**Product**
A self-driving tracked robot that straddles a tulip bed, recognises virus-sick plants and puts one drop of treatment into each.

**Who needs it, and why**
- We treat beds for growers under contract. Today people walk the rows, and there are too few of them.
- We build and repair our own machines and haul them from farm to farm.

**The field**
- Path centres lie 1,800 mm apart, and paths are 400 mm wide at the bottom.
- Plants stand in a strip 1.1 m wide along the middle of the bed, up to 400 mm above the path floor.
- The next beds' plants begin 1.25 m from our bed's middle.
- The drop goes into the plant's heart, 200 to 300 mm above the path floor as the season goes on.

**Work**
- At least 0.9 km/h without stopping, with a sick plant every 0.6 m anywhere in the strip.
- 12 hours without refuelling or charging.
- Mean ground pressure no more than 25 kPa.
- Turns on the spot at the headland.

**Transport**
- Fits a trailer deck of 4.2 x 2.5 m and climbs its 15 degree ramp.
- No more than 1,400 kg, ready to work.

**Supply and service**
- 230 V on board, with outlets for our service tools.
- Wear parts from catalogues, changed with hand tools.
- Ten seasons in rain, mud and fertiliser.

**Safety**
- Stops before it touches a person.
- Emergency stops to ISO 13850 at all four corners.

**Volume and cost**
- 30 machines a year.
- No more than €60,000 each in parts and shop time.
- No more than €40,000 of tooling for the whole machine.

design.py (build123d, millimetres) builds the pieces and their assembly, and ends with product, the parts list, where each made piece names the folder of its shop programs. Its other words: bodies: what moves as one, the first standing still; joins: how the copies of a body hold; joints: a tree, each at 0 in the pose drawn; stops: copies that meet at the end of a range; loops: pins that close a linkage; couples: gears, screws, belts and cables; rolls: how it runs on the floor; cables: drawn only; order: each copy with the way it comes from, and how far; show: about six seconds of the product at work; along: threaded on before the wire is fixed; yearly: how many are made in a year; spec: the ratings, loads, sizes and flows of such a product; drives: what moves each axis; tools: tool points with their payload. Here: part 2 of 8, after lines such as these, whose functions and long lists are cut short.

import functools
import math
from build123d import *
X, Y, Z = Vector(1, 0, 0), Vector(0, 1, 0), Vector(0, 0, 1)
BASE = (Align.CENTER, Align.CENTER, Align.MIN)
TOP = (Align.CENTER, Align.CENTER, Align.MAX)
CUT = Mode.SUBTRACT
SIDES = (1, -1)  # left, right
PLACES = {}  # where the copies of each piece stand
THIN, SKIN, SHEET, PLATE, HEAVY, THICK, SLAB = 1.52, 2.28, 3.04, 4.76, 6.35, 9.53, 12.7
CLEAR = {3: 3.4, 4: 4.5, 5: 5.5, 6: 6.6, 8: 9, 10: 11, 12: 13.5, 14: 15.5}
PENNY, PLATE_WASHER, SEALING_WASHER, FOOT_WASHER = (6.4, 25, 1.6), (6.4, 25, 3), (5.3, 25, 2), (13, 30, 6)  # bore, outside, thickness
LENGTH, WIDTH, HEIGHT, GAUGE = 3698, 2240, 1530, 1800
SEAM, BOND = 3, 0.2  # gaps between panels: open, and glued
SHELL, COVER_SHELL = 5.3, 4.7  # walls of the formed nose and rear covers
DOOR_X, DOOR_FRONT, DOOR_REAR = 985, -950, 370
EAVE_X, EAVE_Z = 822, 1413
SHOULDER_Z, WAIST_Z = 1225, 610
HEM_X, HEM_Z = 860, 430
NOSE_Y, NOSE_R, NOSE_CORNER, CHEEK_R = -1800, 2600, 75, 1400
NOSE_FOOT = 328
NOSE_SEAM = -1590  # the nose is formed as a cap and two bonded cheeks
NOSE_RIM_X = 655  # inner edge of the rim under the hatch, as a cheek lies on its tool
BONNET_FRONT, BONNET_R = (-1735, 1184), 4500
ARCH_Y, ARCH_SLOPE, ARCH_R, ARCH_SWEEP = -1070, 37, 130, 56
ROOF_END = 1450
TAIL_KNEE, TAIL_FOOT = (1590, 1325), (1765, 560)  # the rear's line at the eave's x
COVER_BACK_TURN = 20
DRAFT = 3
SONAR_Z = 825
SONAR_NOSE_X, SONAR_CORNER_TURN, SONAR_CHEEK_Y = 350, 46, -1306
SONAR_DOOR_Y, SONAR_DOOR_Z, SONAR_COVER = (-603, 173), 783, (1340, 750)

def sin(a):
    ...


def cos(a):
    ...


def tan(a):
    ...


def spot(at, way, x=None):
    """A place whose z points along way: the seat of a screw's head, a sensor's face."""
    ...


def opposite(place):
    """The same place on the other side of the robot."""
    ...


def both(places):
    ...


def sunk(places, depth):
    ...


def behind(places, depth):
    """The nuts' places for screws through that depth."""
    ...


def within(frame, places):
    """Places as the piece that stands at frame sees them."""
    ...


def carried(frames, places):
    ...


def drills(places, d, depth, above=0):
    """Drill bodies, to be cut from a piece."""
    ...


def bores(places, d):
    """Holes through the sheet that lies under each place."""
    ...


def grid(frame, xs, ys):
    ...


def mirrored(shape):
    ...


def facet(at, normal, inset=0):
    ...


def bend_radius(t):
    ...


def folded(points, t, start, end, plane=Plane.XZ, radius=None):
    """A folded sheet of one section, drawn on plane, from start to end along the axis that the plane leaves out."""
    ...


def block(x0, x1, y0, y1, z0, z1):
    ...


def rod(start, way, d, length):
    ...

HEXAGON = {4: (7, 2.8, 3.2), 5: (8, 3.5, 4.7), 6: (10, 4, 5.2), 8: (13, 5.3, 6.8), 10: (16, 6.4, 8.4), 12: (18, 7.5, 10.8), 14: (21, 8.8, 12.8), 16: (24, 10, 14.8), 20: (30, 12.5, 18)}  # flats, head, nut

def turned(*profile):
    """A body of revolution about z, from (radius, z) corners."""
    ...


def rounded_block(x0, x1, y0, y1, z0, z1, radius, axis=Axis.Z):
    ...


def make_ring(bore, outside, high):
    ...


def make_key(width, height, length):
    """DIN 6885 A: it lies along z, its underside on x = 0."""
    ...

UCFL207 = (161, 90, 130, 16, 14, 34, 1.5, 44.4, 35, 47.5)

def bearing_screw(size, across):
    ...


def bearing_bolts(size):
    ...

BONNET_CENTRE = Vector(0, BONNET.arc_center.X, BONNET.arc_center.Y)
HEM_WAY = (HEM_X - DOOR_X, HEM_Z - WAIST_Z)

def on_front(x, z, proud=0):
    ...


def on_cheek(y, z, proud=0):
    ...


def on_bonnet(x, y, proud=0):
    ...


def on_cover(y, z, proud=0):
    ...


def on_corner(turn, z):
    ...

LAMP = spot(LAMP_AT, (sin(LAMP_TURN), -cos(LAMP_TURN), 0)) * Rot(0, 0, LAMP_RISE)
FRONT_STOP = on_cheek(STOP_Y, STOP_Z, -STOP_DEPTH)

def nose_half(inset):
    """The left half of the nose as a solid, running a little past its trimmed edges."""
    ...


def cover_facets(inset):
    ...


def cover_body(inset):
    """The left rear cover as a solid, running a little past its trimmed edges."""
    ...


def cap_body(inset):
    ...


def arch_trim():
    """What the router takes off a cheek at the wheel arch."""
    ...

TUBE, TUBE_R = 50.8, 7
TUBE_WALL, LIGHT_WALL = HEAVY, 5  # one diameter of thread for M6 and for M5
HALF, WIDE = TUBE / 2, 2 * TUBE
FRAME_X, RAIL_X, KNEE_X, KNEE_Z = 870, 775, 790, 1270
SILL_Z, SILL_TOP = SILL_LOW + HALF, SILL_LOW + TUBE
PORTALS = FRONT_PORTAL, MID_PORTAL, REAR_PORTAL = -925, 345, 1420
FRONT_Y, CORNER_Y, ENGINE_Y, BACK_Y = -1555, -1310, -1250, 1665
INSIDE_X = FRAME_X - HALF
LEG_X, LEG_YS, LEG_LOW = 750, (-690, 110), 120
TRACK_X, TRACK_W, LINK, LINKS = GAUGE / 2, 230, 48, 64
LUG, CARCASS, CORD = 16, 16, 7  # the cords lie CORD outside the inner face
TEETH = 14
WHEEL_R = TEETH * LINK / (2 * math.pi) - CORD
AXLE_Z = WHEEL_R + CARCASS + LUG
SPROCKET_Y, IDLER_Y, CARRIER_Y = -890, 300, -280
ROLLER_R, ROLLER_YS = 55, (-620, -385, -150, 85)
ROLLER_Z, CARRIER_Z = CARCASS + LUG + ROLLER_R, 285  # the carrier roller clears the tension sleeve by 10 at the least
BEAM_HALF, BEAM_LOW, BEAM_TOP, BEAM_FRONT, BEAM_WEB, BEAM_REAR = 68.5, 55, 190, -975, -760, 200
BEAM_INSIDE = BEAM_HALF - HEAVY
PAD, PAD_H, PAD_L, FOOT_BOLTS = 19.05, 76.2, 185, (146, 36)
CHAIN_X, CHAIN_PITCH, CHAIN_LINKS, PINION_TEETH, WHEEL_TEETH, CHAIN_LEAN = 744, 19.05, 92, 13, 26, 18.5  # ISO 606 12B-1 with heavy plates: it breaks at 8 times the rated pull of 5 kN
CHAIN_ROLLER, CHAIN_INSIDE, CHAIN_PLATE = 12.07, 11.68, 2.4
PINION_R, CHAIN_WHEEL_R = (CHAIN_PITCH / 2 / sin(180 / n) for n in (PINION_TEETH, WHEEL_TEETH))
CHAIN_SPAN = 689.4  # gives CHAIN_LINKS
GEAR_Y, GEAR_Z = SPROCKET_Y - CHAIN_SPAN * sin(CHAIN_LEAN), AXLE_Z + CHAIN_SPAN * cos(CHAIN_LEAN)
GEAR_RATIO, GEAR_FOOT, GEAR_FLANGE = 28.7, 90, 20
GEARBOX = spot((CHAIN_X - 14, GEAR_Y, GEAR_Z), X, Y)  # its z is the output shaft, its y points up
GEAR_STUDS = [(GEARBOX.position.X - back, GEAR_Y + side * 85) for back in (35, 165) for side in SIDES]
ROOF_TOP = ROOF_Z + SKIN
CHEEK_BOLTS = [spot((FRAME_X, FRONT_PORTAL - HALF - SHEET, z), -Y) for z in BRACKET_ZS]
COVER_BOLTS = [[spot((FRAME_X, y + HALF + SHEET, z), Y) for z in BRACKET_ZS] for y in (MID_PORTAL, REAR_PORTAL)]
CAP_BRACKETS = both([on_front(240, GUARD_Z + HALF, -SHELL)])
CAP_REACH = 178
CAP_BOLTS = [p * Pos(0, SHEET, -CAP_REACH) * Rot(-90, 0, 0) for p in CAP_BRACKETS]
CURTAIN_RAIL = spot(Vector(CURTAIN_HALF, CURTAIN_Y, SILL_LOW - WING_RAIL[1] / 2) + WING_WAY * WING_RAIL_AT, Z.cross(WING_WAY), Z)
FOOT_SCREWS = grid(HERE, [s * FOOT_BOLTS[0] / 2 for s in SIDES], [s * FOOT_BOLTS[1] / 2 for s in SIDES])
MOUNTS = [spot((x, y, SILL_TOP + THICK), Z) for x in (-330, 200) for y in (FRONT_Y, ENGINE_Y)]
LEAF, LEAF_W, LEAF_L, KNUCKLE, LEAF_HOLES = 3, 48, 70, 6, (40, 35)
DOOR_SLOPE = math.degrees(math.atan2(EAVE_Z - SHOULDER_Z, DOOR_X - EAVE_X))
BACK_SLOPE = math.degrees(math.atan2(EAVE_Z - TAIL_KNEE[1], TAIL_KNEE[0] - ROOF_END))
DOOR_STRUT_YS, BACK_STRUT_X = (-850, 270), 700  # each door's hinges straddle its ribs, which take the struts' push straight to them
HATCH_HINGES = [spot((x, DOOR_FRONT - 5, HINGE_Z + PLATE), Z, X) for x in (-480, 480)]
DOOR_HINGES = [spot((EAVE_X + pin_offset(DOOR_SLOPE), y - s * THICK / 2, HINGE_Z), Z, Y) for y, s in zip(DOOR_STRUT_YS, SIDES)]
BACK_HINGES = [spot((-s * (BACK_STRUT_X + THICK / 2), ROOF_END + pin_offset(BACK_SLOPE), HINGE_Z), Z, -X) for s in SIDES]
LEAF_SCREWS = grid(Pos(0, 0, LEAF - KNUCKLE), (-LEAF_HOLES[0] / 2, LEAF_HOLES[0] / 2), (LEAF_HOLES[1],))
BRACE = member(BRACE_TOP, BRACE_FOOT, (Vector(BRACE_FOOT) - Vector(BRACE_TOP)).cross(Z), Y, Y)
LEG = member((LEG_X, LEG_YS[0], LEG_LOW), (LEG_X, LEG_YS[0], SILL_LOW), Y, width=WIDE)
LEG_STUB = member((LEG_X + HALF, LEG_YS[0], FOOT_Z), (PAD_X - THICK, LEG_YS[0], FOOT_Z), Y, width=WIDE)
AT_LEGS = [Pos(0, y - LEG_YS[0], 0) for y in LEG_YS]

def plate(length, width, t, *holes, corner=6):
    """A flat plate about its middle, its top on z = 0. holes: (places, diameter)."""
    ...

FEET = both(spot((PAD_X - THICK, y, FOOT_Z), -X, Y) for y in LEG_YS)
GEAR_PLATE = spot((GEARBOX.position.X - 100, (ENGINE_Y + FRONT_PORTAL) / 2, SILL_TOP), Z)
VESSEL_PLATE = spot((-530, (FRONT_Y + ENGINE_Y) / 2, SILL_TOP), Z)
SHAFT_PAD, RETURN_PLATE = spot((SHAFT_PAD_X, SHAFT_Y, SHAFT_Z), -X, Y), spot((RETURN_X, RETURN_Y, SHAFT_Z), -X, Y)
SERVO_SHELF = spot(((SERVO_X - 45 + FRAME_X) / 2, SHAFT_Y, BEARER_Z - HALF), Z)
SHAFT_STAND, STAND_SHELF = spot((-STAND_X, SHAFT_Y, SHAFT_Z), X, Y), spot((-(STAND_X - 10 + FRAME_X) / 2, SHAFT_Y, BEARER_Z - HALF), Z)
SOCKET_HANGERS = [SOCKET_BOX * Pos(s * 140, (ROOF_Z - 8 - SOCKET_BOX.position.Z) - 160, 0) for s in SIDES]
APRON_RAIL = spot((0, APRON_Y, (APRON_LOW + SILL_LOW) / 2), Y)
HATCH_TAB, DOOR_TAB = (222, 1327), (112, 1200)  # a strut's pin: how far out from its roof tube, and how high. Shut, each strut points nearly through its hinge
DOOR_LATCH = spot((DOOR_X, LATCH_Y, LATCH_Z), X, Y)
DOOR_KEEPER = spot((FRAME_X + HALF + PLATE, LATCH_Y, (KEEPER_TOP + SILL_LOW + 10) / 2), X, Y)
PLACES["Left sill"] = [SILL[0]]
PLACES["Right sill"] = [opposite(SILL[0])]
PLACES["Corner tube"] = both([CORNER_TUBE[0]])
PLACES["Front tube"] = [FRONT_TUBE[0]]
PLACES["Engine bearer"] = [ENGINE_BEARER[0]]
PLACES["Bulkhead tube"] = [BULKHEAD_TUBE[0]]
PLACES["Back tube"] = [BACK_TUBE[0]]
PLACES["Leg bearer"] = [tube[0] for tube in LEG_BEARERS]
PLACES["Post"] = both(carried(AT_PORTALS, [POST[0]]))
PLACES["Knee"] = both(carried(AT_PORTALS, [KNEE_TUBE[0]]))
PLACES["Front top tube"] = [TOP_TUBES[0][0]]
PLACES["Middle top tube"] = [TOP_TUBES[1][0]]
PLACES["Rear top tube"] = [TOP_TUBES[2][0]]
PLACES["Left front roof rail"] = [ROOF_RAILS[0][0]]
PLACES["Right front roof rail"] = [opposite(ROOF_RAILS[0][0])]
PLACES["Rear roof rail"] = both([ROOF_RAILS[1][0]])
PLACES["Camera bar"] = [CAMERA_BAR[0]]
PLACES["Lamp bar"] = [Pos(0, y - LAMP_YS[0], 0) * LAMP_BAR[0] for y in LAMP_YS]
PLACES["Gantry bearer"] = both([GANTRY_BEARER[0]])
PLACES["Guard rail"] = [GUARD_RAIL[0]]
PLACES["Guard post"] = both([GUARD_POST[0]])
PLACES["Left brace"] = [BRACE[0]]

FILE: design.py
PLACES["Right brace"] = [opposite(BRACE[0])]
PLACES["Leg"] = both(carried(AT_LEGS, [LEG[0]]))
PLACES["Leg stub"] = both(carried(AT_LEGS, [LEG_STUB[0]]))
PLACES["Foot plate"] = FEET
PLACES["Gear plate"] = both([GEAR_PLATE])
PLACES["Vessel plate"] = [VESSEL_PLATE]
PLACES["Shaft pad"] = both([SHAFT_PAD])
PLACES["Mount pad"] = MOUNTS
PLACES["Servo shelf"] = [SERVO_SHELF]
PLACES["Stand shelf"] = [STAND_SHELF]
PLACES["Shaft stand"] = [SHAFT_STAND]
PLACES["Socket hanger"] = SOCKET_HANGERS
PLACES["Apron rail"] = [APRON_RAIL]
PLACES["Door keeper"] = both([DOOR_KEEPER])
PLACES["Curtain rail"] = [CURTAIN_RAIL, opposite(CURTAIN_RAIL) * Pos(0, 0, -HEAVY) * Rot(0, 180, 0)]


# ================================================================ Tracks
# A track's pieces are drawn about x = 0. Its wheels and shafts turn about their own z, which points outward.
TRACKS = both([Pos(TRACK_X, 0, 0)])
TREAD_IN, TREAD_OUT, HORN, HORN_H, WINDOW = 40, 58, (20, 37), 20, (32, 28)
BEARING, BEARING_AT, WHEEL_BORE = (20, 28.6, 47, 14), 36, 38  # 6204-2RS: bore, inner ring, outside, width; its inner face from the middle
SLEEVE_YS, SLIDE = (-400, 50), 34.925  # the tensioner: a square bar, narrower than the idler's rim, in a length of the frame's tube
SLEEVE_X, SLEEVE_Z, SLIDE_Z = HALF - TUBE_WALL - SLIDE / 2, BEAM_TOP + HALF, BEAM_TOP + TUBE_WALL + SLIDE / 2  # two screws from the side and two from above clamp the bar into one corner, which takes up 3 mm of play each way
SLIDE_SCREW_YS = (-150, 10)
FORK_Y, SLIDE_FRONT, FORK_RETREAT = 105, -340, 50  # the idler goes back so far, to lever the track on
SHAFT_D, SHAFT_IN, SHAFT_OUT = UCFL207[8], CHAIN_X - TRACK_X - 29, BEAM_HALF + UCFL207[7] + 2
SPROCKET_W, TOOTH_H, CHAIN_WHEEL_W = 25.4, 14, 11.1
KEY, KEYWAY = (10, 8, 5), 3.3  # DIN 6885: width, height, depth of the seat; depth in the hub
KEY_L, PINION_KEY_L = 63, 56  # two keys to a hub and one to the pinion: 95 and 85 MPa on their flanks at the rated torque
HUB_L, HUB_D, HUB_COLLAR = 70, 60, 68
BEARING_SEAT, AXLE_SEAT, SLIP = BEARING[2] - 0.02, BEARING[0] - 0.01, 0.02  # N7 under the turning ring, g6 under the still one


def across_track(y, z, x=0):
    return spot((x, y, z), X, Y)


def on_tracks(places):
    return both(carried(TRACKS[:1], places))


@functools.cache
def track_line(out):
    """The closed line that lies so far outside the belt's inner face, drawn as (y, z)."""
    wheels = [(Vector(SPROCKET_Y, AXLE_Z), WHEEL_R + out), (Vector(IDLER_Y, AXLE_Z), WHEEL_R + out), (Vector(CARRIER_Y, CARRIER_Z), ROLLER_R + out)]
    runs = []
    for (a, ra), (b, rb) in zip(wheels, wheels[1:] + wheels[:1]):
        normal = (b - a).normalized().rotate(Axis.Z, -math.degrees(math.acos((ra - rb) / (b - a).length)))
        runs.append((a + normal * ra, b + normal * rb))
    edges = []
    for (p, q), (following, _) in zip(runs, runs[1:] + runs[:1]):
        edges += [Edge.make_line(p, q), Edge.make_tangent_arc(q, q - p, following)]
    return Wire(edges)


def make_rubber_track():
    cords = track_line(CORD)
    stations = [[(cords @ ((k + shift) / LINKS), cords % ((k + shift) / LINKS)) for k in range(LINKS)] for shift in (0, 0.5)]
    windows, links = [[spot((0, p.X, p.Y), (0, w.Y, -w.X), X) for p, w in row] for row in stations]
    out = CARCASS - CORD
    with BuildPart() as lug:
        with BuildSketch(Plane.XY.offset(out - 2)):
            Rectangle(TRACK_W, 14)
            with Locations((-45, 0), (45, 0)):
                Rectangle(36, 26)
        extrude(amount=LUG + 2)
    horns = [block(s * HORN[0], s * HORN[1], -8, 8, 2 - CORD, -CORD - HORN_H) for s in SIDES]
    window = block(-WINDOW[0] / 2, WINDOW[0] / 2, -WINDOW[1] / 2, WINDOW[1] / 2, -CORD - 3, out + 1)
    with BuildPart() as track:
        extrude(Plane.YZ * Face(track_line(CARCASS), [track_line(0)]), amount=TRACK_W / 2, both=True)
        add([part.moved(p) for p in links for part in (lug.part.solid(), *horns)])
        add([window.moved(p) for p in windows], mode=CUT)
    return track.part


def axle_slots(ys, z, way):
    """Open slots for the axles' threaded ends, through both walls."""
    with BuildPart() as slots:
        with BuildSketch(Plane.YZ):
            with Locations(*[(y + way[0] * 30, z + way[1] * 30) for y in ys]):
                SlotCenterToCenter(60, 16.4, rotation=90 * abs(way[1]))
        extrude(amount=TRACK_W, both=True)
    return slots.part


DRIVE_BEARINGS = [across_track(SPROCKET_Y, AXLE_Z, BEAM_HALF), across_track(SPROCKET_Y, AXLE_Z, -BEAM_HALF) * Rot(180, 0, 0)]
DRIVE_BEARING_BOLTS = carried(DRIVE_BEARINGS, bearing_bolts(UCFL207))
CHANNEL = [(-BEAM_HALF, BEAM_LOW), (-BEAM_HALF, BEAM_TOP), (BEAM_HALF, BEAM_TOP), (BEAM_HALF, BEAM_LOW)][::-1]
EAR_TOP, EAR_HOLE, EAR_R = BEAM_TOP - HEAVY - bend_radius(HEAVY) - 2, 50, 30  # the ears that carry the drive bearings
DOUBLER_END, DOUBLER_INSET = LEG_YS[0], 4
IDLER_ROOM = 115


def make_track_beam():
    with BuildPart() as beam:
        add(folded(CHANNEL, HEAVY, BEAM_FRONT, BEAM_REAR))
        add(block(-TRACK_W, TRACK_W, BEAM_FRONT, BEAM_WEB, EAR_TOP, BEAM_TOP), mode=CUT)  # room for the sprocket
        add(block(-TRACK_W, TRACK_W, IDLER_ROOM, BEAM_REAR, EAR_TOP, BEAM_TOP), mode=CUT)  # and for the idler
        add(block(-TRACK_W, TRACK_W, BEAM_FRONT, BEAM_WEB - 30, BEAM_LOW, 2 * AXLE_Z - EAR_TOP), mode=CUT)
        fillet(beam.edges().filter_by(Axis.X).group_by(Axis.Y)[0], EAR_R)
        add(axle_slots(ROLLER_YS, ROLLER_Z, (0, -1)), mode=CUT)
        add(bores(DRIVE_BEARINGS, EAR_HOLE), mode=CUT)
        add(bores(sunk(DRIVE_BEARING_BOLTS, UCFL207[4]), CLEAR[14]), mode=CUT)
    return beam.part


def make_ear_doubler():
    """Drawn as (y, z). Welded all round inside an ear, it carries the bearing's twist back under the beam's web"""
    with BuildPart() as doubler:
        with BuildSketch():
            with Locations((BEAM_FRONT + DOUBLER_INSET, AXLE_Z)):
                RectangleRounded(DOUBLER_END - BEAM_FRONT - DOUBLER_INSET, 2 * (EAR_TOP - AXLE_Z - DOUBLER_INSET), EAR_R - DOUBLER_INSET, align=(Align.MIN, Align.CENTER))
        extrude(amount=THICK)
        with Locations((SPROCKET_Y, AXLE_Z)):
            Hole(EAR_HOLE / 2)
            with GridLocations(UCFL207[2], 1, 2, 1):
                Hole(CLEAR[14] / 2)
    return doubler.part


PAD_FACE = spot((PAD / 2, 0, 0), X, Z)


def make_beam_pad():
    with BuildPart() as pad:
        Box(PAD, PAD_H, PAD_L)
        add(drills(carried([PAD_FACE], FOOT_SCREWS), 12, PAD), mode=CUT)
    return pad.part


def make_carrier_ear():
    with BuildPart() as ear:
        with BuildSketch():
            with Locations((0, BEAM_TOP - 60 - CARRIER_Z)):
                Rectangle(100, 60, align=(Align.CENTER, Align.MIN))
            Circle(EAR_R)
            make_hull()
            with Locations((0, 30)):
                SlotCenterToCenter(60, 16.4, rotation=90, mode=CUT)
        extrude(amount=HEAVY)
    return ear.part


SLIDE_R, NUT_PLATE, SLIDE_SCREW_L = 2, 25.4, 25
SLEEVE = spot((SLEEVE_X, SLEEVE_YS[0], SLEEVE_Z), Y, Z)
SLIDE_FACES = [spot(at, way) for y in SLIDE_SCREW_YS for at, way in (((SLIDE / 2, y, SLEEVE_Z), X), ((SLEEVE_X, y, SLIDE_Z + SLIDE / 2), Z))]  # a load of 3 kN on the idler puts 5.5 kN on the rear upper screw's tip
SLIDE_SCREWS, SLIDE_NUTS = sunk(SLIDE_FACES, -SLIDE_SCREW_L), sunk(SLIDE_FACES, SLIDE + TUBE_WALL - TUBE)
YOKE_L, YOKE_T, YOKE_LOW, YOKE_SLOT = 64, 25.4, BEAM_TOP + 4, 36  # the horns pass 18 above it


def make_tension_sleeve():
    with BuildPart() as sleeve:
        with BuildSketch():
            RectangleRounded(TUBE, TUBE, TUBE_R)
            RectangleRounded(TUBE - 2 * TUBE_WALL, TUBE - 2 * TUBE_WALL, TUBE_R - TUBE_WALL, mode=CUT)
        extrude(amount=SLEEVE_YS[1] - SLEEVE_YS[0])
        add(drills(within(SLEEVE, SLIDE_NUTS), 8, HALF), mode=CUT)
    return sleeve.part


def make_tension_nut_plate():
    with BuildPart() as nut_plate:
        Box(TUBE, TUBE, NUT_PLATE, align=BASE)
        Hole(10)
    return nut_plate.part


def make_tension_slide():
    """Inside the sleeve."""
    with BuildPart() as bar:
        with BuildSketch():
            RectangleRounded(SLIDE, SLIDE, SLIDE_R)
        extrude(amount=FORK_Y + YOKE_SLOT - SLIDE_FRONT)
    return bar.part


FORK_END = IDLER_Y + 32
FORK_TOP, FORK_LOW, FORK_KNEE = 240, BEAM_TOP - 4, BEAM_REAR + FORK_RETREAT + 5  # the cheeks stay 12 under the belt


def make_fork_web():
    """A thick yoke that lies flat under the horns; its slot is dressed to the slide, which is welded in."""
    with BuildPart() as yoke:
        with BuildSketch():
            Rectangle(2 * BEAM_INSIDE, YOKE_L, align=(Align.CENTER, Align.MIN))
            Rectangle(SLIDE, YOKE_SLOT + SLIDE_R, align=(Align.CENTER, Align.MIN), mode=CUT)
            fillet(vertices().filter_by(lambda v: 0 < v.Y < YOKE_L), SLIDE_R)
        extrude(amount=YOKE_T)
    return yoke.part


def make_fork_cheek():
    """Drawn as (y, z)."""
    neck, over_web = FORK_Y + YOKE_L, BEAM_TOP + 2
    with BuildPart() as cheek:
        with BuildSketch():
            Polygon((FORK_Y, over_web), (neck, over_web), (neck + 20, FORK_LOW), (FORK_KNEE, FORK_LOW), (IDLER_Y - 30, AXLE_Z - 30), (FORK_END, AXLE_Z - 30), (FORK_END, AXLE_Z + 58), (IDLER_Y, AXLE_Z + 87),
                    (neck, FORK_TOP), (FORK_Y, FORK_TOP), align=None)
            fillet([v for v in vertices() if v.X > FORK_Y + 1], 8)
            with Locations((IDLER_Y + 30, AXLE_Z)):
                SlotCenterToCenter(60, 16.4, mode=CUT)
        extrude(amount=THICK)
    return cheek.part


def wheel_profile(rim):
    """rim: the outer corners of one half, from the middle outward. Both ends are bored for a bearing."""
    seat, end = BEARING_SEAT, rim[-1][1]
    half = [*rim, (seat / 2 + 0.5, end), (seat / 2, end - 0.5), (seat / 2, BEARING_AT), (WHEEL_BORE / 2, BEARING_AT)]
    return [*half, *[(r, -z) for r, z in half[::-1]]]


HORN_ROOM = 5  # between a roller's hub and the horns' tips, so that the treads can sink into the rubber
ROLLER_HUB = ROLLER_R - HORN_H - HORN_ROOM
ROLLER_RIM = [(25, 28), (ROLLER_HUB, 28), (ROLLER_HUB, TREAD_IN), (ROLLER_R - 2, TREAD_IN), (ROLLER_R, TREAD_IN + 2), (ROLLER_R, TREAD_OUT - 2), (ROLLER_R - 2, TREAD_OUT)]
IDLER_RIM = [(WHEEL_R, HORN[0] - 4), (WHEEL_R - 2, HORN[0] - 2), (36, HORN[0] - 2), (36, TREAD_OUT - 1), (35, TREAD_OUT)]


def make_roller():
    return turned(*wheel_profile(ROLLER_RIM))


def make_idler():
    return turned(*wheel_profile(IDLER_RIM))


AXLE_SHIM = (16.2, 28, 1)  # bore, outside, thickness. A wheel set is 2 narrower than its fork; the shims at its ends are peeled to leave 0.3, which the nuts close


def axle_profile(shoulder):
    end = shoulder + THICK + 24
    seat = shoulder - AXLE_SHIM[2] - 0.5  # short of the shim, so that the nut clamps spacer and inner ring
    half = [(13, BEARING_AT), (AXLE_SEAT / 2, BEARING_AT), (AXLE_SEAT / 2, seat - 0.5), (9.5, seat), (8, seat), (8, end - 1.5), (6.5, end), (0, end)]
    return [*half, *[(r, -z) for r, z in half[::-1]]]


def make_axle():
    return turned(*axle_profile(BEAM_INSIDE))


def make_carrier_axle():
    return turned(*axle_profile(BEAM_HALF))


AXLE_SPACER, SPACER_AT = (20.5, 28), BEARING_AT + BEARING[3]


def make_axle_spacer(wall):
    return make_ring(*AXLE_SPACER, wall - AXLE_SHIM[2] - SPACER_AT)


SEAL_WIDTH = 7


def make_wheel_seal():
    """DIN 3760 AS: it closes a bearing's pocket, and its two lips run on the spacer"""
    lip, root, outside = AXLE_SPACER[1] / 2 - 0.15, AXLE_SPACER[1] / 2 + 1.5, BEARING[2] / 2
    return turned((root, 0), (outside, 0), (outside, SEAL_WIDTH), (root, SEAL_WIDTH), (lip, SEAL_WIDTH - 1.5), (root, SEAL_WIDTH / 2), (lip, 1.5))


def make_track_sprocket():
    """A toothed disc; its teeth stand in the belt's windows."""
    tip = WHEEL_R + TOOTH_H
    with BuildPart() as sprocket:
        with BuildSketch():
            Circle(WHEEL_R - 0.2)
            with PolarLocations(0, TEETH, SPROCKET_PHASE):
                Polygon((WHEEL_R - 4, -14), (tip, -6), (tip, 6), (WHEEL_R - 4, 14), align=None)
            fillet([v for v in vertices() if Vector(v).length < WHEEL_R], 7)
        extrude(amount=SPROCKET_W / 2, both=True)
        Hole(HUB_D / 2 + 0.25)
    return sprocket.part


SPROCKET_PHASE = -90  # a tooth points down, into the belt's first window
CHAIN_WHEEL_AT = Pos(0, 0, CHAIN_X - TRACK_X)
HUB_SHOULDER = -SPROCKET_W / 2
KEYS_AT = (0, CHAIN_X - TRACK_X - CHAIN_WHEEL_W / 2 - HUB_SHOULDER)  # the middles of both hubs
SHAFT_R = (SHAFT_D - SLIP) / 2
SHAFT_PROFILE = [(0, SHAFT_IN), (SHAFT_R - 1, SHAFT_IN), (SHAFT_R, SHAFT_IN + 1), (SHAFT_R, SHAFT_OUT - 1), (SHAFT_R - 1, SHAFT_OUT), (0, SHAFT_OUT)]
HUB_CHAMFER = 0.5
KEY_SEATS = [Rot(0, 0, a) * Pos(SHAFT_D / 2 - KEY[2], 0, 0) for a in (0, 180)]


def hub_screw(across):
    return spot((0, across / 2, (HUB_SHOULDER - HUB_L / 2) / 2), Y)


def make_hub():
    """The track sprocket or the chain wheel is welded against its shoulder."""
    end, bore, spigot, collar, c = HUB_L / 2, SHAFT_D / 2, HUB_D / 2, HUB_COLLAR / 2, HUB_CHAMFER
    with BuildPart() as hub:
        add(turned((bore, c - end), (bore + c, -end), (collar - c, -end), (collar, c - end), (collar, HUB_SHOULDER), (spigot, HUB_SHOULDER), (spigot, end - c), (spigot - c, end), (bore + c, end), (bore, end - c)))
        add([block(-bore - KEYWAY, bore + KEYWAY, -KEY[0] / 2, KEY[0] / 2, -end, end), *drills([hub_screw(HUB_COLLAR)], 6, collar)], mode=CUT)
    return hub.part


def make_drive_shaft():
    with BuildPart() as shaft:
        add(turned(*SHAFT_PROFILE))
        with Locations(*carried([Pos(0, 0, z) for z in KEYS_AT], KEY_SEATS)):
            add(make_key(*KEY[:2], KEY_L), mode=CUT)
    return shaft.part


SPACER_L = BEAM_HALF + UCFL207[6] - HUB_L / 2 - 0.1
SPACER_BORE, SPACER_R = SHAFT_D / 2 + 0.25, SHAFT_D / 2 + 4
SPACER_PROFILE = [(SPACER_BORE, 0), (SPACER_R - 0.5, 0), (SPACER_R, 0.5), (SPACER_R, SPACER_L - 0.5), (SPACER_R - 0.5, SPACER_L), (SPACER_BORE, SPACER_L)]


def make_sprocket_spacer():
    return turned(*SPACER_PROFILE)


def make_plate_wheel(teeth, bore, phase):
    """A 12B-1 sprocket without a hub."""
    radius, seat = CHAIN_PITCH / 2 / sin(180 / teeth), CHAIN_ROLLER / 2 + 0.25
    with BuildPart() as wheel:
        with BuildSketch():
            Circle(radius + 4)
            with PolarLocations(radius, teeth, phase):
                Circle(seat, mode=CUT)
                Polygon((0, -seat), (6, -seat - 2), (6, seat + 2), (0, seat), align=None, mode=CUT)
        extrude(amount=CHAIN_WHEEL_W / 2, both=True)
        Hole(bore / 2)
    return wheel.part


OUTPUT_D, OUTPUT_L, PINION_HUB, PINION_L = 35, 70, 58, 58


def make_pinion(phase):
    """Bored and keyed; the hub points along -z, the keyway along x."""
    with BuildPart() as pinion:
        add(make_plate_wheel(PINION_TEETH, OUTPUT_D, phase))
        Cylinder(PINION_HUB / 2, PINION_L - CHAIN_WHEEL_W / 2, align=TOP)
        Hole(OUTPUT_D / 2)
        add([block(0, OUTPUT_D / 2 + KEYWAY, -KEY[0] / 2, KEY[0] / 2, -PINION_L, PINION_L), *drills([pinion_screw(PINION_HUB)], 6, PINION_HUB / 2)], mode=CUT)
    return pinion.part


def pinion_screw(across):
    return spot((0, across / 2, -PINION_L / 2), Y)


def chain_pins():
    """The pins' places as (y, z), round pinion and wheel, and the angle at which each meets its last pin."""
    pinion, wheel = Vector(GEAR_Y, GEAR_Z), Vector(SPROCKET_Y, AXLE_Z)
    lean = math.degrees(math.asin((CHAIN_WHEEL_R - PINION_R) / CHAIN_SPAN))
    down = CHAIN_LEAN - 90
    ray = lambda a: Vector(cos(a), sin(a))
    run, wrap = CHAIN_SPAN * cos(lean) / CHAIN_PITCH, WHEEL_TEETH * (0.5 + lean / 180)
    pins, phases = [], {}
    for s in range(CHAIN_LINKS):
        if s < run:
            pins.append(pinion + ray(down - 90 - lean) * PINION_R + ray(down - lean) * s * CHAIN_PITCH)
        elif s < run + wrap:
            phases["wheel"] = down - 90 - lean + (s - run) * 360 / WHEEL_TEETH
            pins.append(wheel + ray(phases["wheel"]) * CHAIN_WHEEL_R)
        elif s < 2 * run + wrap:
            pins.append(wheel + ray(down + 90 + lean) * CHAIN_WHEEL_R - ray(down + lean) * (s - run - wrap) * CHAIN_PITCH)
        else:
            phases["pinion"] = down + 90 + lean + (s - 2 * run - wrap) * 360 / PINION_TEETH
            pins.append(pinion + ray(phases["pinion"]) * PINION_R)
    return pins, phases


CHAIN_PINS, CHAIN_PHASE = chain_pins()


def make_roller_chain():
    spans = list(zip(CHAIN_PINS, CHAIN_PINS[1:] + CHAIN_PINS[:1]))
    inner, outer = CHAIN_INSIDE / 2, CHAIN_INSIDE / 2 + CHAIN_PLATE
    parts = [rod((-inner - 1, p.X, p.Y), X, CHAIN_ROLLER, CHAIN_INSIDE + 2) for p in CHAIN_PINS]
    for links, height, near_face, far_face in ((spans[::2], 16, inner, outer), (spans[1::2], 14.5, outer - 0.2, outer + CHAIN_PLATE)):
        with BuildPart() as link:
            with BuildSketch(Plane.XY.offset(near_face)):
                SlotCenterToCenter(CHAIN_PITCH, height)
            extrude(amount=far_face - near_face)
        parts += [link.part.solid().moved(spot((0, (p.X + q.X) / 2, (p.Y + q.Y) / 2), X * s, (0, q.X - p.X, q.Y - p.Y))) for p, q in links for s in SIDES]
    return parts[0].fuse(*parts[1:])


# The gearmotor is drawn about its output shaft: z along it from the gearbox's face, y up.
GEARBOX_L, MOTOR_FLANGE, MOTOR_L, MOTOR_D = 200, 200, 215, 176  # IEC 90S B5
MOTOR_FACE = -GEARBOX_L - 45
MOTOR_BOLTS = [Rot(0, 0, a) * spot((82.5, 0, MOTOR_FACE - 12), -Z) for a in (45, 135, 225, 315)]
MOTOR_END = MOTOR_FACE - MOTOR_L
PINION_KEY = Pos(OUTPUT_D / 2 - KEY[2], 0, OUTPUT_L / 2 + 2)


def make_gearbox():
    with BuildPart() as case:
        with BuildSketch(Plane.XY.offset(-10)):
            with Locations((0, -5)):
                Rectangle(130, 160)
            chamfer(vertices().group_by(Axis.Y)[-1], 24)
        extrude(amount=10 - GEARBOX_L)
        add([rod((0, 0, -10), Z, 100, 10), block(-102, 102, -GEAR_FOOT, GEAR_FLANGE - GEAR_FOOT, -15, -185)])
        add(turned((0, -GEARBOX_L), (62, -GEARBOX_L), (70, MOTOR_FACE + 16), (MOTOR_FLANGE / 2, MOTOR_FACE + 16), (MOTOR_FLANGE / 2, MOTOR_FACE), (0, MOTOR_FACE)))
        add([rod((0, 0, -140), Z, 40.1, 140), rod((0, 0, MOTOR_FACE), Z, 40.1, 105)], mode=CUT)
        add(drills(sunk(MOTOR_BOLTS, 12), 10, 16), mode=CUT)
        add(drills(within(GEARBOX, [Pos(x, y, GEAR_Z - GEAR_FOOT + GEAR_FLANGE) for x, y in GEAR_STUDS]), CLEAR[12], GEAR_FLANGE), mode=CUT)
    return case.part


def make_gearbox_output():
    with BuildPart() as shaft:
        add(turned((0, -139.5), (20, -139.5), (20, -0.5), (OUTPUT_D / 2, -0.5), (OUTPUT_D / 2, OUTPUT_L - 1), (OUTPUT_D / 2 - 1, OUTPUT_L), (0, OUTPUT_L)))
        with Locations(PINION_KEY):
            add(make_key(*KEY[:2], PINION_KEY_L), mode=CUT)
    return shaft.part


def make_gearbox_input():
    with BuildPart() as hub:
        add(rod((0, 0, MOTOR_FACE + 0.1), Z, 40, 105.2))
        add([rod((0, 0, MOTOR_FACE), Z, 24, 55), block(0, 15.1, -4.02, 4.02, MOTOR_FACE, MOTOR_FACE + 55)], mode=CUT)
    return hub.part


def make_motor_stator():
    with BuildPart() as motor:
        add(rod((0, 0, MOTOR_FACE), -Z, MOTOR_FLANGE, 12))
        add(rod((0, 0, MOTOR_FACE - 12), -Z, 130, MOTOR_L - 12))
        with BuildSketch(Plane.XY.offset(MOTOR_FACE - 75)):
            Circle(MOTOR_D / 2 - 14)
            with PolarLocations(MOTOR_D / 2 - 9, 24):
                Rectangle(18, 4)
        extrude(amount=75 - MOTOR_L)
        add(rounded_block(-48, 48, 60, 135, MOTOR_FACE - 85, MOTOR_FACE - 185, 8, Axis.Y))  # terminal box
        add([rod((0, 0, MOTOR_FACE), -Z, 24.1, MOTOR_L), rod((0, 0, MOTOR_FACE - 40), -Z, 81, 130)], mode=CUT)
        add(drills(MOTOR_BOLTS, CLEAR[10], 12), mode=CUT)
    return motor.part


def make_motor_rotor():
    with BuildPart() as rotor:
        add([rod((0, 0, MOTOR_FACE + 50), -Z, 24, MOTOR_L + 50 + 85), rod((0, 0, MOTOR_FACE - 41), -Z, 80, 128)])
        add(block(0, 15, -4, 4, MOTOR_FACE + 5, MOTOR_FACE + 45))  # its key
    return rotor.part


def make_motor_brake():  # under the cowl
    with BuildPart() as brake:
        add(rod((0, 0, MOTOR_END), -Z, 128, 55))
        add(rod((0, 0, MOTOR_END), -Z, 24.2, 55), mode=CUT)
    return brake.part


def make_motor_encoder():  # under the cowl
    with BuildPart() as encoder:
        add(rod((0, 0, MOTOR_END - 55), -Z, 58, 35))
        add(rod((0, 0, MOTOR_END - 55), -Z, 24.2, 31), mode=CUT)
    return encoder.part


def make_motor_cowl():
    with BuildPart() as cowl:
        end = MOTOR_END - 105
        add(turned((MOTOR_D / 2 - 1.5, MOTOR_END), (MOTOR_D / 2, MOTOR_END), (MOTOR_D / 2, end + 15), (MOTOR_D / 2 - 15, end), (0, end), (0, end + 1.5), (MOTOR_D / 2 - 16, end + 1.5), (MOTOR_D / 2 - 1.5, end + 16)))
        with Locations((0, 0, end)):
            Hole(8)
            with PolarLocations(50, 10):
                Hole(10)
    return cowl.part


GEARBOXES = both([GEARBOX])
ROLLERS = [across_track(y, ROLLER_Z) for y in ROLLER_YS]
CARRIER, IDLER, SPROCKET = across_track(CARRIER_Y, CARRIER_Z), across_track(IDLER_Y, AXLE_Z), across_track(SPROCKET_Y, AXLE_Z)
WHEELS = on_tracks([*ROLLERS, IDLER, CARRIER])
FORKS = [*[(BEAM_INSIDE, -Z)] * len(ROLLERS), (BEAM_INSIDE, Y), (BEAM_HALF, Z)]  # for each wheel: half the room between the walls, and the way that their slots open
BOTH_ENDS = lambda z: [Pos(0, 0, z), Rot(180, 0, 0) * Pos(0, 0, z)]
ALONG_SLEEVE = lambda y: spot((SLEEVE_X, y, SLEEVE_Z), Y)
TENSION_HEAD = SLIDE_FRONT - 130


def as_left(place):
    """Left and right, with x the same way on both: for keyed and toothed pieces."""
    return [place, Location(opposite(place).position) * Location((0, 0, 0), place.orientation) * Rot(180, 0, 0)]


SHAFTS = as_left(TRACKS[0] * SPROCKET)
DRIVES = as_left(GEARBOX)
PINION_AT = Pos(0, 0, CHAIN_X - GEARBOX.position.X) * Rot(180, 0, 0)
HUBS = carried(SHAFTS, [Pos(0, 0, z) for z in KEYS_AT])

PLACES["Rubber track"] = [Pos(s * TRACK_X, 0, 0) for s in SIDES]
PLACES["Track beam"] = TRACKS
PLACES["Beam pad"] = carried(sunk(FEET, THICK), [PAD_FACE.inverse()])
PLACES["Carrier ear"] = on_tracks([CARRIER * Pos(0, 0, BEAM_HALF), CARRIER * Pos(0, 0, -BEAM_HALF - HEAVY)])
PLACES["Ear doubler"] = [Pos(s * TRACK_X, 0, 0) * across_track(0, 0, x) for s in SIDES for x in (BEAM_INSIDE - THICK, -BEAM_INSIDE)]
PLACES["Tension sleeve"] = [place * Rot(0, 0, turn) for place, turn in zip(on_tracks([SLEEVE]), (0, 90))]
PLACES["Tension nut plate"] = on_tracks([ALONG_SLEEVE(SLEEVE_YS[0] - NUT_PLATE)])
PLACES["Tension slide"] = on_tracks([spot((0, SLIDE_FRONT, SLIDE_Z), Y)])
PLACES["Slide screw"] = on_tracks(SLIDE_SCREWS)
PLACES["Slide lock nut"] = on_tracks(SLIDE_NUTS)
PLACES["Fork web"] = on_tracks([Pos(0, FORK_Y, YOKE_LOW)])
PLACES["Fork cheek"] = [Pos(s * TRACK_X, 0, 0) * across_track(0, 0, x) for s in SIDES for x in (BEAM_INSIDE, -BEAM_INSIDE - THICK)]
PLACES["Tension bolt"] = on_tracks([spot((SLEEVE_X, TENSION_HEAD, SLEEVE_Z), -Y)])
PLACES["Tension lock nut"] = on_tracks([spot((SLEEVE_X, SLEEVE_YS[0] - NUT_PLATE, SLEEVE_Z), -Y)])
PLACES["Roller"] = on_tracks([*ROLLERS, CARRIER])
PLACES["Idler"] = on_tracks([IDLER])
PLACES["Axle"] = on_tracks([*ROLLERS, IDLER])
PLACES["Carrier axle"] = on_tracks([CARRIER])
PLACES["Wheel bearing inner"] = carried(WHEELS, BOTH_ENDS(BEARING_AT))
PLACES["Wheel bearing outer"] = carried(WHEELS, BOTH_ENDS(BEARING_AT))
PLACES["Wheel seal"] = carried(WHEELS, BOTH_ENDS(SPACER_AT + 0.5))
PLACES["Axle spacer"] = carried(PLACES["Axle"], BOTH_ENDS(SPACER_AT))
PLACES["Carrier spacer"] = carried(PLACES["Carrier axle"], BOTH_ENDS(SPACER_AT))
PLACES["Axle shim"] = [spot(wheel.position + X * s * (wall - AXLE_SHIM[2]), X * s) for wheel, (wall, _) in zip(WHEELS, FORKS * 2) for s in SIDES]
PLACES["Axle nut"] = [p for wheels, wall in ((ROLLERS, BEAM_HALF), ([IDLER], BEAM_INSIDE + THICK), ([CARRIER], BEAM_HALF + HEAVY)) for p in carried(on_tracks(wheels), BOTH_ENDS(wall))]
PLACES["Drive bearing housing"] = on_tracks(DRIVE_BEARINGS)
PLACES["Drive bearing insert"] = on_tracks(DRIVE_BEARINGS)
PLACES["Drive bearing set screw"] = carried(on_tracks(DRIVE_BEARINGS), [bearing_screw(UCFL207, SHAFT_D + 12)])
PLACES["Drive bearing bolt"] = on_tracks(DRIVE_BEARING_BOLTS)
PLACES["Drive bearing nut"] = behind(on_tracks(DRIVE_BEARING_BOLTS), UCFL207[4] + HEAVY + THICK)
PLACES["Drive shaft"] = SHAFTS
PLACES["Hub"] = HUBS
PLACES["Hub set screw"] = carried(HUBS, [hub_screw(2 * SHAFT_R + 24)])
PLACES["Track sprocket"] = on_tracks([SPROCKET])[:1] + [Pos(-GAUGE, 0, 0) * SHAFTS[0]]
PLACES["Sprocket spacer"] = carried(SHAFTS, BOTH_ENDS(HUB_L / 2))
PLACES["Shaft key"] = carried(HUBS, KEY_SEATS)
PLACES["Pinion key"] = carried(DRIVES, [PINION_KEY])
PLACES["Chain wheel"] = [shaft * CHAIN_WHEEL_AT * Rot(0, 0, s * CHAIN_PHASE["wheel"]) for shaft, s in zip(SHAFTS, SIDES)]
PLACES["Left pinion"] = [DRIVES[0] * PINION_AT]
PLACES["Right pinion"] = [DRIVES[1] * PINION_AT]
PLACES["Pinion set screw"] = carried(DRIVES, [PINION_AT * pinion_screw(OUTPUT_D + 24)])
PLACES["Roller chain"] = [Pos(s * CHAIN_X, 0, 0) for s in SIDES]
PLACES["Gearbox"] = GEARBOXES
PLACES["Gearbox output"] = DRIVES
PLACES["Gearbox input"] = GEARBOXES
PLACES["Motor stator"] = GEARBOXES
PLACES["Motor rotor"] = GEARBOXES
PLACES["Motor brake"] = GEARBOXES
PLACES["Motor encoder"] = GEARBOXES
PLACES["Motor cowl"] = GEARBOXES
PLACES["Motor bolt"] = carried(GEARBOXES, MOTOR_BOLTS)
PLACES["Gear stud"] = both(Pos(x, y, SILL_TOP - SLAB + 100) for x, y in GEAR_STUDS)
PLACES["Gear stud nut"] = both(Pos(x, y, SILL_TOP) for x, y in GEAR_STUDS)
PLACES["Gear lower nut"] = both(Pos(x, y, GEAR_Z - GEAR_FOOT - HEXAGON[12][2]) for x, y in GEAR_STUDS)
PLACES["Gear upper nut"] = both(Pos(x, y, GEAR_Z - GEAR_FOOT + GEAR_FLANGE) for x, y in GEAR_STUDS)
PLACES["Foot plate washer"] = carried(FEET, FOOT_SCREWS)

PLACES["Foot bolt"] = sunk(PLACES["Foot plate washer"], -FOOT_WASHER[2])


# ================================================================ Panels, doors and their fittings
SONAR_HOLE, STOP_HOLE = 18.5, 22.5
CAP_SONARS = both([on_front(SONAR_NOSE_X, SONAR_Z), on_corner(SONAR_CORNER_TURN, SONAR_Z)])
CHEEK_SONAR, COVER_SONAR = on_cheek(SONAR_CHEEK_Y, SONAR_Z), on_cover(*SONAR_COVER)
DOOR_SONARS = [spot((DOOR_X, y, SONAR_DOOR_Z), X) for y in SONAR_DOOR_Y]
BACK_LEAN = math.degrees(math.atan2(TAIL_FOOT[0] - TAIL_KNEE[0], TAIL_KNEE[1] - TAIL_FOOT[1]))
BACK_DOOR_HALF, BACK_DOOR_LOW = EAVE_X - 4, 675


def on_back_door(x, z):
    return spot((x, TAIL_FOOT[0] - (z - TAIL_FOOT[1]) * tan(BACK_LEAN), z), (0, cos(BACK_LEAN), sin(BACK_LEAN)), -X)


BUMPER_R, BUMPER_HALF, BUMPER_Z = NOSE_R + 60, 736, (594, 709)  # the pad yields 60 before the nose touches
TAIL_Y = NOSE_Y + NOSE_R - BUMPER_R + LENGTH - SHEET
REAR_BUMPER = [(BACK_Y - 18, SILL_TOP), (TAIL_Y - 25, SILL_TOP), (TAIL_Y + 1, 560), (TAIL_Y - 50, 522)]
REAR_FACE = Edge.make_line((0, *REAR_BUMPER[2]), (0, *REAR_BUMPER[1]))
BACK_SONARS = [spot(REAR_FACE @ 0.5 + X * s * 450, (REAR_FACE % 0).cross(X)) * Pos(0, 0, SHEET) for s in SIDES]
START = on_back_door(250, 850)  # the button that starts a run
KEY_SWITCH = on_back_door(330, 850)  # off, on, crank
BACK_FACET = cover_facets(0)[4]
BACK_STOP = spot(on_back_door(EAVE_X, 800).position + Vector(cos(COVER_BACK_TURN), -sin(COVER_BACK_TURN)) * 130, BACK_FACET.z_dir)
STRIPS = both([LAMP * Pos(5, 0, 0)])
STRIP_L = 255
STRIP_SCREWS = grid(Pos(0, 0, 6), (9 - STRIP_L / 2, STRIP_L / 2 - 9), (0,))
EXHAUST_AT, EXHAUST_HOLE = (-1155, 412), 112  # the hole in the wheel arch, as the cheek lies on its tool
EXHAUST_D, LAGGING_D, EXHAUST_R = 46, 66, 250
CHEEK = Pos(EAVE_X, 0, NOSE_FOOT) * Rot(0, -DRAFT, 0) * Pos(-EAVE_X, 0, -NOSE_FOOT)  # a cheek leaves its tool along this x, which gives the rim its draft
ARCH_EDGE = Vector(0, -cos(ARCH_SLOPE), -sin(ARCH_SLOPE))
ARCH_FACE = facet((DOOR_X, ARCH_Y, WAIST_Z), ARCH_EDGE.cross(Vector(HEM_WAY[0], ARCH_SWEEP, HEM_WAY[1])))
EXHAUST_PORT = spot(ARCH_FACE.intersect(Axis((0, *EXHAUST_AT), X).located(CHEEK)), ARCH_FACE.z_dir, ARCH_EDGE) * Pos(0, 0, THIN)
PORT_SCREWS = grid(EXHAUST_PORT, (-74, 74), (0,))
HATCH_SEAL = (HATCH_HINGES[0].position - BONNET_CENTRE - X * HATCH_HINGES[0].position.X).length - KNUCKLE - SKIN - BONNET_R
HATCH_SLOPE = math.degrees(math.atan2(BONNET_CENTRE.Y - HATCH_HINGES[0].position.Y, HATCH_HINGES[0].position.Z - BONNET_CENTRE.Z))
HATCH_OUTLINE, HATCH_CORNER = ((0, -1712), (622, -1628), (720, -1380), (792, DOOR_FRONT - 9)), 150
HATCH_PLANE = Plane(on_bonnet(0, -1340))
HATCH_LEAVES, DOOR_LEAVES, BACK_LEAVES = ([p * Rot(slope, 0, 0) * Rot(0, 0, 180) for p in hinges] for hinges, slope in ((HATCH_HINGES, HATCH_SLOPE), (DOOR_HINGES, DOOR_SLOPE), (BACK_HINGES, BACK_SLOPE)))
LEAVES = [*HATCH_LEAVES, *both(DOOR_LEAVES), *BACK_LEAVES]

# A latch's place: z out of its panel, its cam along -y when shut.
LATCH, LATCH_CUT = (122, 114), (90, 86)
HATCH_LATCH, BACK_LATCH = on_bonnet(0, -1510, HATCH_SEAL + SKIN), on_back_door(0, 850)
LATCHES = [HATCH_LATCH, *both([DOOR_LATCH]), BACK_LATCH]
LATCH_SCREWS = grid(Pos(0, 0, 3), (-53, 53), (0,))

# A strut's ends: the pin on the frame and the pin on the door, each with z along it and y toward what carries it.
LUG_H, RIB, STRUT_X = 35, 25, 585
STRUT_OPEN, STRUT_STROKE, STRUT_TUBE, PISTON = 485, 200, 250, 5
HATCH_PIN_Y, DOOR_PIN_Z, BACK_PIN_Z, HATCH_RIB_YS = -1438, 915, 935, (-1505, -995)
HATCH_STRUT = (spot((STRUT_X, FRONT_PORTAL - HATCH_TAB[0], HATCH_TAB[1]), -X, -Y), on_bonnet(STRUT_X, HATCH_PIN_Y, HATCH_SEAL - LUG_H) * Rot(0, -90, 0) * Rot(0, 0, -90))
DOOR_STRUTS = [(spot((RAIL_X + DOOR_TAB[0], y, DOOR_TAB[1]), Y * s, -X * s), spot((DOOR_X - SKIN - LUG_H, y, DOOR_PIN_Z), Y * s, Z * s)) for y, s in zip(DOOR_STRUT_YS, SIDES)]
BACK_STRUT = (spot((BACK_STRUT_X, REAR_PORTAL + DOOR_TAB[0], DOOR_TAB[1]), -X, -Y), on_back_door(BACK_STRUT_X, BACK_PIN_Z) * Pos(0, 0, -SKIN - LUG_H) * Rot(0, 90, 0) * Rot(0, 0, 90))
STRUTS = [tuple(map(side, strut)) for struts in ([HATCH_STRUT], DOOR_STRUTS, [BACK_STRUT]) for side in (Location, opposite) for strut in struts]
EYE = lambda pin: (pin * Pos(0, 0, 6)).position
STRUT_TABS = [spot((pin * Pos(0, 0, -HEAVY / 2)).position, way.cross(Z), way) for (pin, _), way in zip(STRUTS, (-Y, -Y, X, X, -X, -X, Y, Y))]
FRAME_ENDS = [spot(EYE(a), EYE(b) - EYE(a), Plane(a).z_dir) for a, b in STRUTS]
DOOR_ENDS = [spot(EYE(b), EYE(a) - EYE(b), Plane(a).z_dir) for a, b in STRUTS]
STRUT_RODS, STRUT_TUBES = FRAME_ENDS[:2] + DOOR_ENDS[2:], DOOR_ENDS[:2] + FRAME_ENDS[2:]  # each rod of the side and rear doors points down while its door is shut, the hatch's once it is open


def opening(hinge, strut):
    """How far a door swings until its strut is at full length."""
    pin = Plane(hinge)
    a, b = (pin.to_local_coords(p.position) for p in strut)
    a, b = Vector(a.Y, a.Z), Vector(b.Y, b.Z)
    return round(math.degrees(math.acos((a.length ** 2 + b.length ** 2 - STRUT_OPEN ** 2) / (2 * a.length * b.length))) + math.degrees(math.atan2(a.cross(b).Z, a.dot(b))) - 0.05, 1)


def latch_holes(place):
    with BuildPart() as holes:
        with BuildSketch(Plane(place).offset(2)):
            RectangleRounded(*LATCH_CUT, 8)
        extrude(amount=-12)
    return [holes.part.solid(), *bores(carried([place], LATCH_SCREWS), CLEAR[4])]


def cap_holes():
    return [(CAP_SONARS, SONAR_HOLE), (sunk(carried(STRIPS, STRIP_SCREWS), 6), CLEAR[4]), (STRIPS, 8)]


def make_nose_cap():
    with BuildPart() as cap:
        add(cap_body(0))
        add(cap_body(SHELL), mode=CUT)
        add(block(-DOOR_X, DOOR_X, NOSE_Y - 10, NOSE_SEAM, NOSE_FOOT, EAVE_Z), mode=Mode.INTERSECT)
        for places, d in cap_holes():
            add(drills(places, d, SHELL + 2, 2), mode=CUT)
    return cap.part


CHEEK_HOLES = [(within(CHEEK, [CHEEK_SONAR]), SONAR_HOLE), (within(CHEEK, [FRONT_STOP]), STOP_HOLE)]
PORT_HOLES = [(within(CHEEK, sunk(PORT_SCREWS, THIN)), CLEAR[5])]
COVER_HOLES = [([COVER_SONAR], SONAR_HOLE), ([BACK_STOP], STOP_HOLE)]


def cheek_body(inset):
    return nose_half(inset).moved(CHEEK.inverse())


@functools.cache
def make_right_cheek():
    with BuildPart() as cheek:
        add(cheek_body(0))
        add(cheek_body(SHELL), mode=CUT)
        add(block(NOSE_RIM_X, WIDTH, NOSE_SEAM + BOND, DOOR_FRONT - SEAM, NOSE_FOOT, HEIGHT), mode=Mode.INTERSECT)
        extrude(arch_trim(), amount=WIDTH, dir=X, mode=CUT)
        for places, d in CHEEK_HOLES:
            add(drills(places, d, SHELL + 2, 2), mode=CUT)
        mirror(about=Plane.YZ, mode=Mode.REPLACE)
    return cheek.part


def make_left_cheek():
    with BuildPart() as cheek:
        add(mirrored(make_right_cheek()))
        add(rod((0, *EXHAUST_AT), X, EXHAUST_HOLE, WIDTH), mode=CUT)
        for places, d in PORT_HOLES:
            add(drills(places, d, SHELL + 2, 2), mode=CUT)
    return cheek.part


def make_rear_cover():
    with BuildPart() as cover:
        add(cover_body(0))
        add(cover_body(COVER_SHELL), mode=CUT)
        add(block(EAVE_X, WIDTH, DOOR_REAR + SEAM, LENGTH, 0, HEIGHT), mode=Mode.INTERSECT)
        for places, d in COVER_HOLES:
            add(drills(places, d, SHELL + 2, 2), mode=CUT)
    return cover.part


def side_bracket(bolt, wall, reach):
    """An angle from a post's face to the inside of a panel, where it is bonded. wall: a place on that inside."""
    wall, ahead = Plane(wall), Plane(bolt).z_dir.Y
    y = bolt.position.Y - ahead * SHEET
    x = wall.origin.X - (y - wall.origin.Y) * wall.z_dir.Y / wall.z_dir.X
    tip = Vector(x, y) + Vector(-wall.z_dir.Y, wall.z_dir.X) * ahead * reach
    points = [Vector(p) - Vector(bolt.position.X, bolt.position.Y) for p in ((INSIDE_X + 5, y), (x, y), tip)]
    with BuildPart() as bracket:
        add(folded(points if ahead > 0 else points[::-1], SHEET, -25, 25, Plane.XY))
        add(bores([spot((0, 0, 0), Y * ahead)], 8), mode=CUT)
    return bracket.part


def bracket_places(bolts):
    return [*(Pos(p.position) for p in bolts), *(Pos(opposite(p).position) * Rot(0, 180, 0) for p in bolts)]


def make_cheek_bracket():
    return side_bracket(CHEEK_BOLTS[0], on_cheek(DOOR_FRONT - 33, 0, -SHELL - 0.32), 60)


def make_cover_bracket(k):
    return side_bracket(COVER_BOLTS[k][0], on_cover(DOOR_REAR, 0, -COVER_SHELL - 0.05), 70)


def make_cap_bracket():
    """Drawn in its place on the cap's inside: z outward, y up."""
    with BuildPart() as bracket:
        add(folded([(70, -0.2), (0, -0.2), (0, -CAP_REACH - 15)], SHEET, -25, 25, Plane.YZ))
        add(bores(within(CAP_BRACKETS[0], CAP_BOLTS[:1]), 8), mode=CUT)
    return bracket.part


SEAM_STRIPS = both(on_cheek(NOSE_SEAM, z, -SHELL - 0.25) for z in (470, 840))


def make_seam_strip():
    """It laps the joint of cap and cheek on the inside"""
    return plate(50, 180, SHEET)


def hatch_outline():
    flat = [tuple(HATCH_PLANE.to_local_coords(on_bonnet(x, y).position))[:2] for x, y in HATCH_OUTLINE]
    other = [(-x, y) for x, y in flat]
    with BuildSketch() as outline:
        with BuildLine():
            ThreePointArc(other[1], flat[0], flat[1])
            ThreePointArc(*flat[1:])
            Line(flat[3], other[3])
            ThreePointArc(*other[1:])
        make_face()
        fillet(outline.vertices().sort_by(Axis.Y)[:2], HATCH_CORNER)
    return outline.sketch


def bonnet_sheet(under, t, outline):
    with BuildPart() as sheet:
        with Locations(BONNET_CENTRE):
            Cylinder(BONNET_R + under + t, WIDTH, rotation=(0, 90, 0))
            Cylinder(BONNET_R + under, WIDTH, rotation=(0, 90, 0), mode=CUT)
        extrude(outline, amount=60, both=True, mode=Mode.INTERSECT)
    return sheet.part


def make_hatch():
    with BuildPart() as hatch:
        add(bonnet_sheet(HATCH_SEAL, SKIN, HATCH_PLANE * hatch_outline()))
        add([*latch_holes(HATCH_LATCH), *bores(carried(HATCH_LEAVES, LEAF_SCREWS), CLEAR[5])], mode=CUT)
    return hatch.part


SEAL_W, SEAL_T = 10, 4  # the hatch squeezes it by 37%


def make_hatch_seal():
    with BuildSketch() as band:
        add(offset(hatch_outline(), -12, mode=Mode.PRIVATE))
        add(offset(hatch_outline(), -12 - SEAL_W, mode=Mode.PRIVATE), mode=CUT)
        with Locations((0, hatch_outline().bounding_box().max.Y - 30)):
            Rectangle(WIDTH, 100, align=(Align.CENTER, Align.MIN), mode=CUT)
    return bonnet_sheet(HATCH_SEAL - SEAL_T, SEAL_T, HATCH_PLANE * band.sketch)


def make_hatch_foam():
    with BuildSketch() as outline:
        RectangleRounded(2 * STRUT_X - 60, 400, 20)
    return bonnet_sheet(HATCH_SEAL - 6, 6, Plane(on_bonnet(0, -1240)) * outline.sketch)


DOOR_SECTION = [(HEM_X, HEM_Z), (DOOR_X, WAIST_Z), (DOOR_X, SHOULDER_Z), (EAVE_X + KNUCKLE * cos(DOOR_SLOPE), EAVE_Z - KNUCKLE * sin(DOOR_SLOPE))]
BACK_SECTION = [tuple(on_back_door(0, BACK_DOOR_LOW).position)[1:], TAIL_KNEE, (ROOF_END + KNUCKLE * cos(BACK_SLOPE), EAVE_Z - KNUCKLE * sin(BACK_SLOPE))]


def make_side_door():
    flange, relief = 24, 14
    with BuildPart() as door:
        add(folded(DOOR_SECTION, SKIN, DOOR_FRONT, DOOR_REAR))
        for edge, way in ((DOOR_FRONT, 1), (DOOR_REAR, -1)):  # both upright edges are folded in
            add(block(DOOR_X - flange, WIDTH, edge, edge + way * 10, WAIST_Z + relief - 4, SHOULDER_Z - relief + 4), mode=CUT)
            lip = [(DOOR_X - flange, edge), (DOOR_X, edge), (DOOR_X, edge + way * 12)]
            add(folded(lip[::way], SKIN, WAIST_Z + relief, SHOULDER_Z - relief, Plane.XY))
        add([*latch_holes(DOOR_LATCH), *bores(DOOR_SONARS, SONAR_HOLE), *bores(carried(DOOR_LEAVES, LEAF_SCREWS), CLEAR[5])], mode=CUT)
    return door.part


BACK_HEM = 28  # its lower edge is folded in


def make_back_door():
    hem = tuple((on_back_door(0, BACK_DOOR_LOW) * Pos(0, 0, -BACK_HEM)).position)[1:]
    with BuildPart() as door:
        add(folded([hem, *BACK_SECTION], SKIN, -BACK_DOOR_HALF, BACK_DOOR_HALF, Plane.YZ))
        add([*latch_holes(BACK_LATCH), *bores([START, KEY_SWITCH], STOP_HOLE), *bores(carried(BACK_LEAVES, LEAF_SCREWS), CLEAR[5])], mode=CUT)
    return door.part


MODEM, SATELLITE_AERIALS = spot((590, 720, ROOF_TOP), Z), [spot((0, y, ROOF_TOP), Z) for y in (-640, -190)]
MODEM_SCREWS, SATELLITE_SCREWS = grid(Pos(0, 0, 4), (-68, 68), (0,)), grid(Pos(0, 0, 4), (-55, 55), (0,))
AERIAL_SCREWS = carried([MODEM], MODEM_SCREWS) + carried(SATELLITE_AERIALS, SATELLITE_SCREWS)
ROOF_ENTRY, ROOF_HOLE = spot((700, -850, ROOF_TOP), Z), 12.5  # the router's lead lies on the roof, and goes in behind the hatch
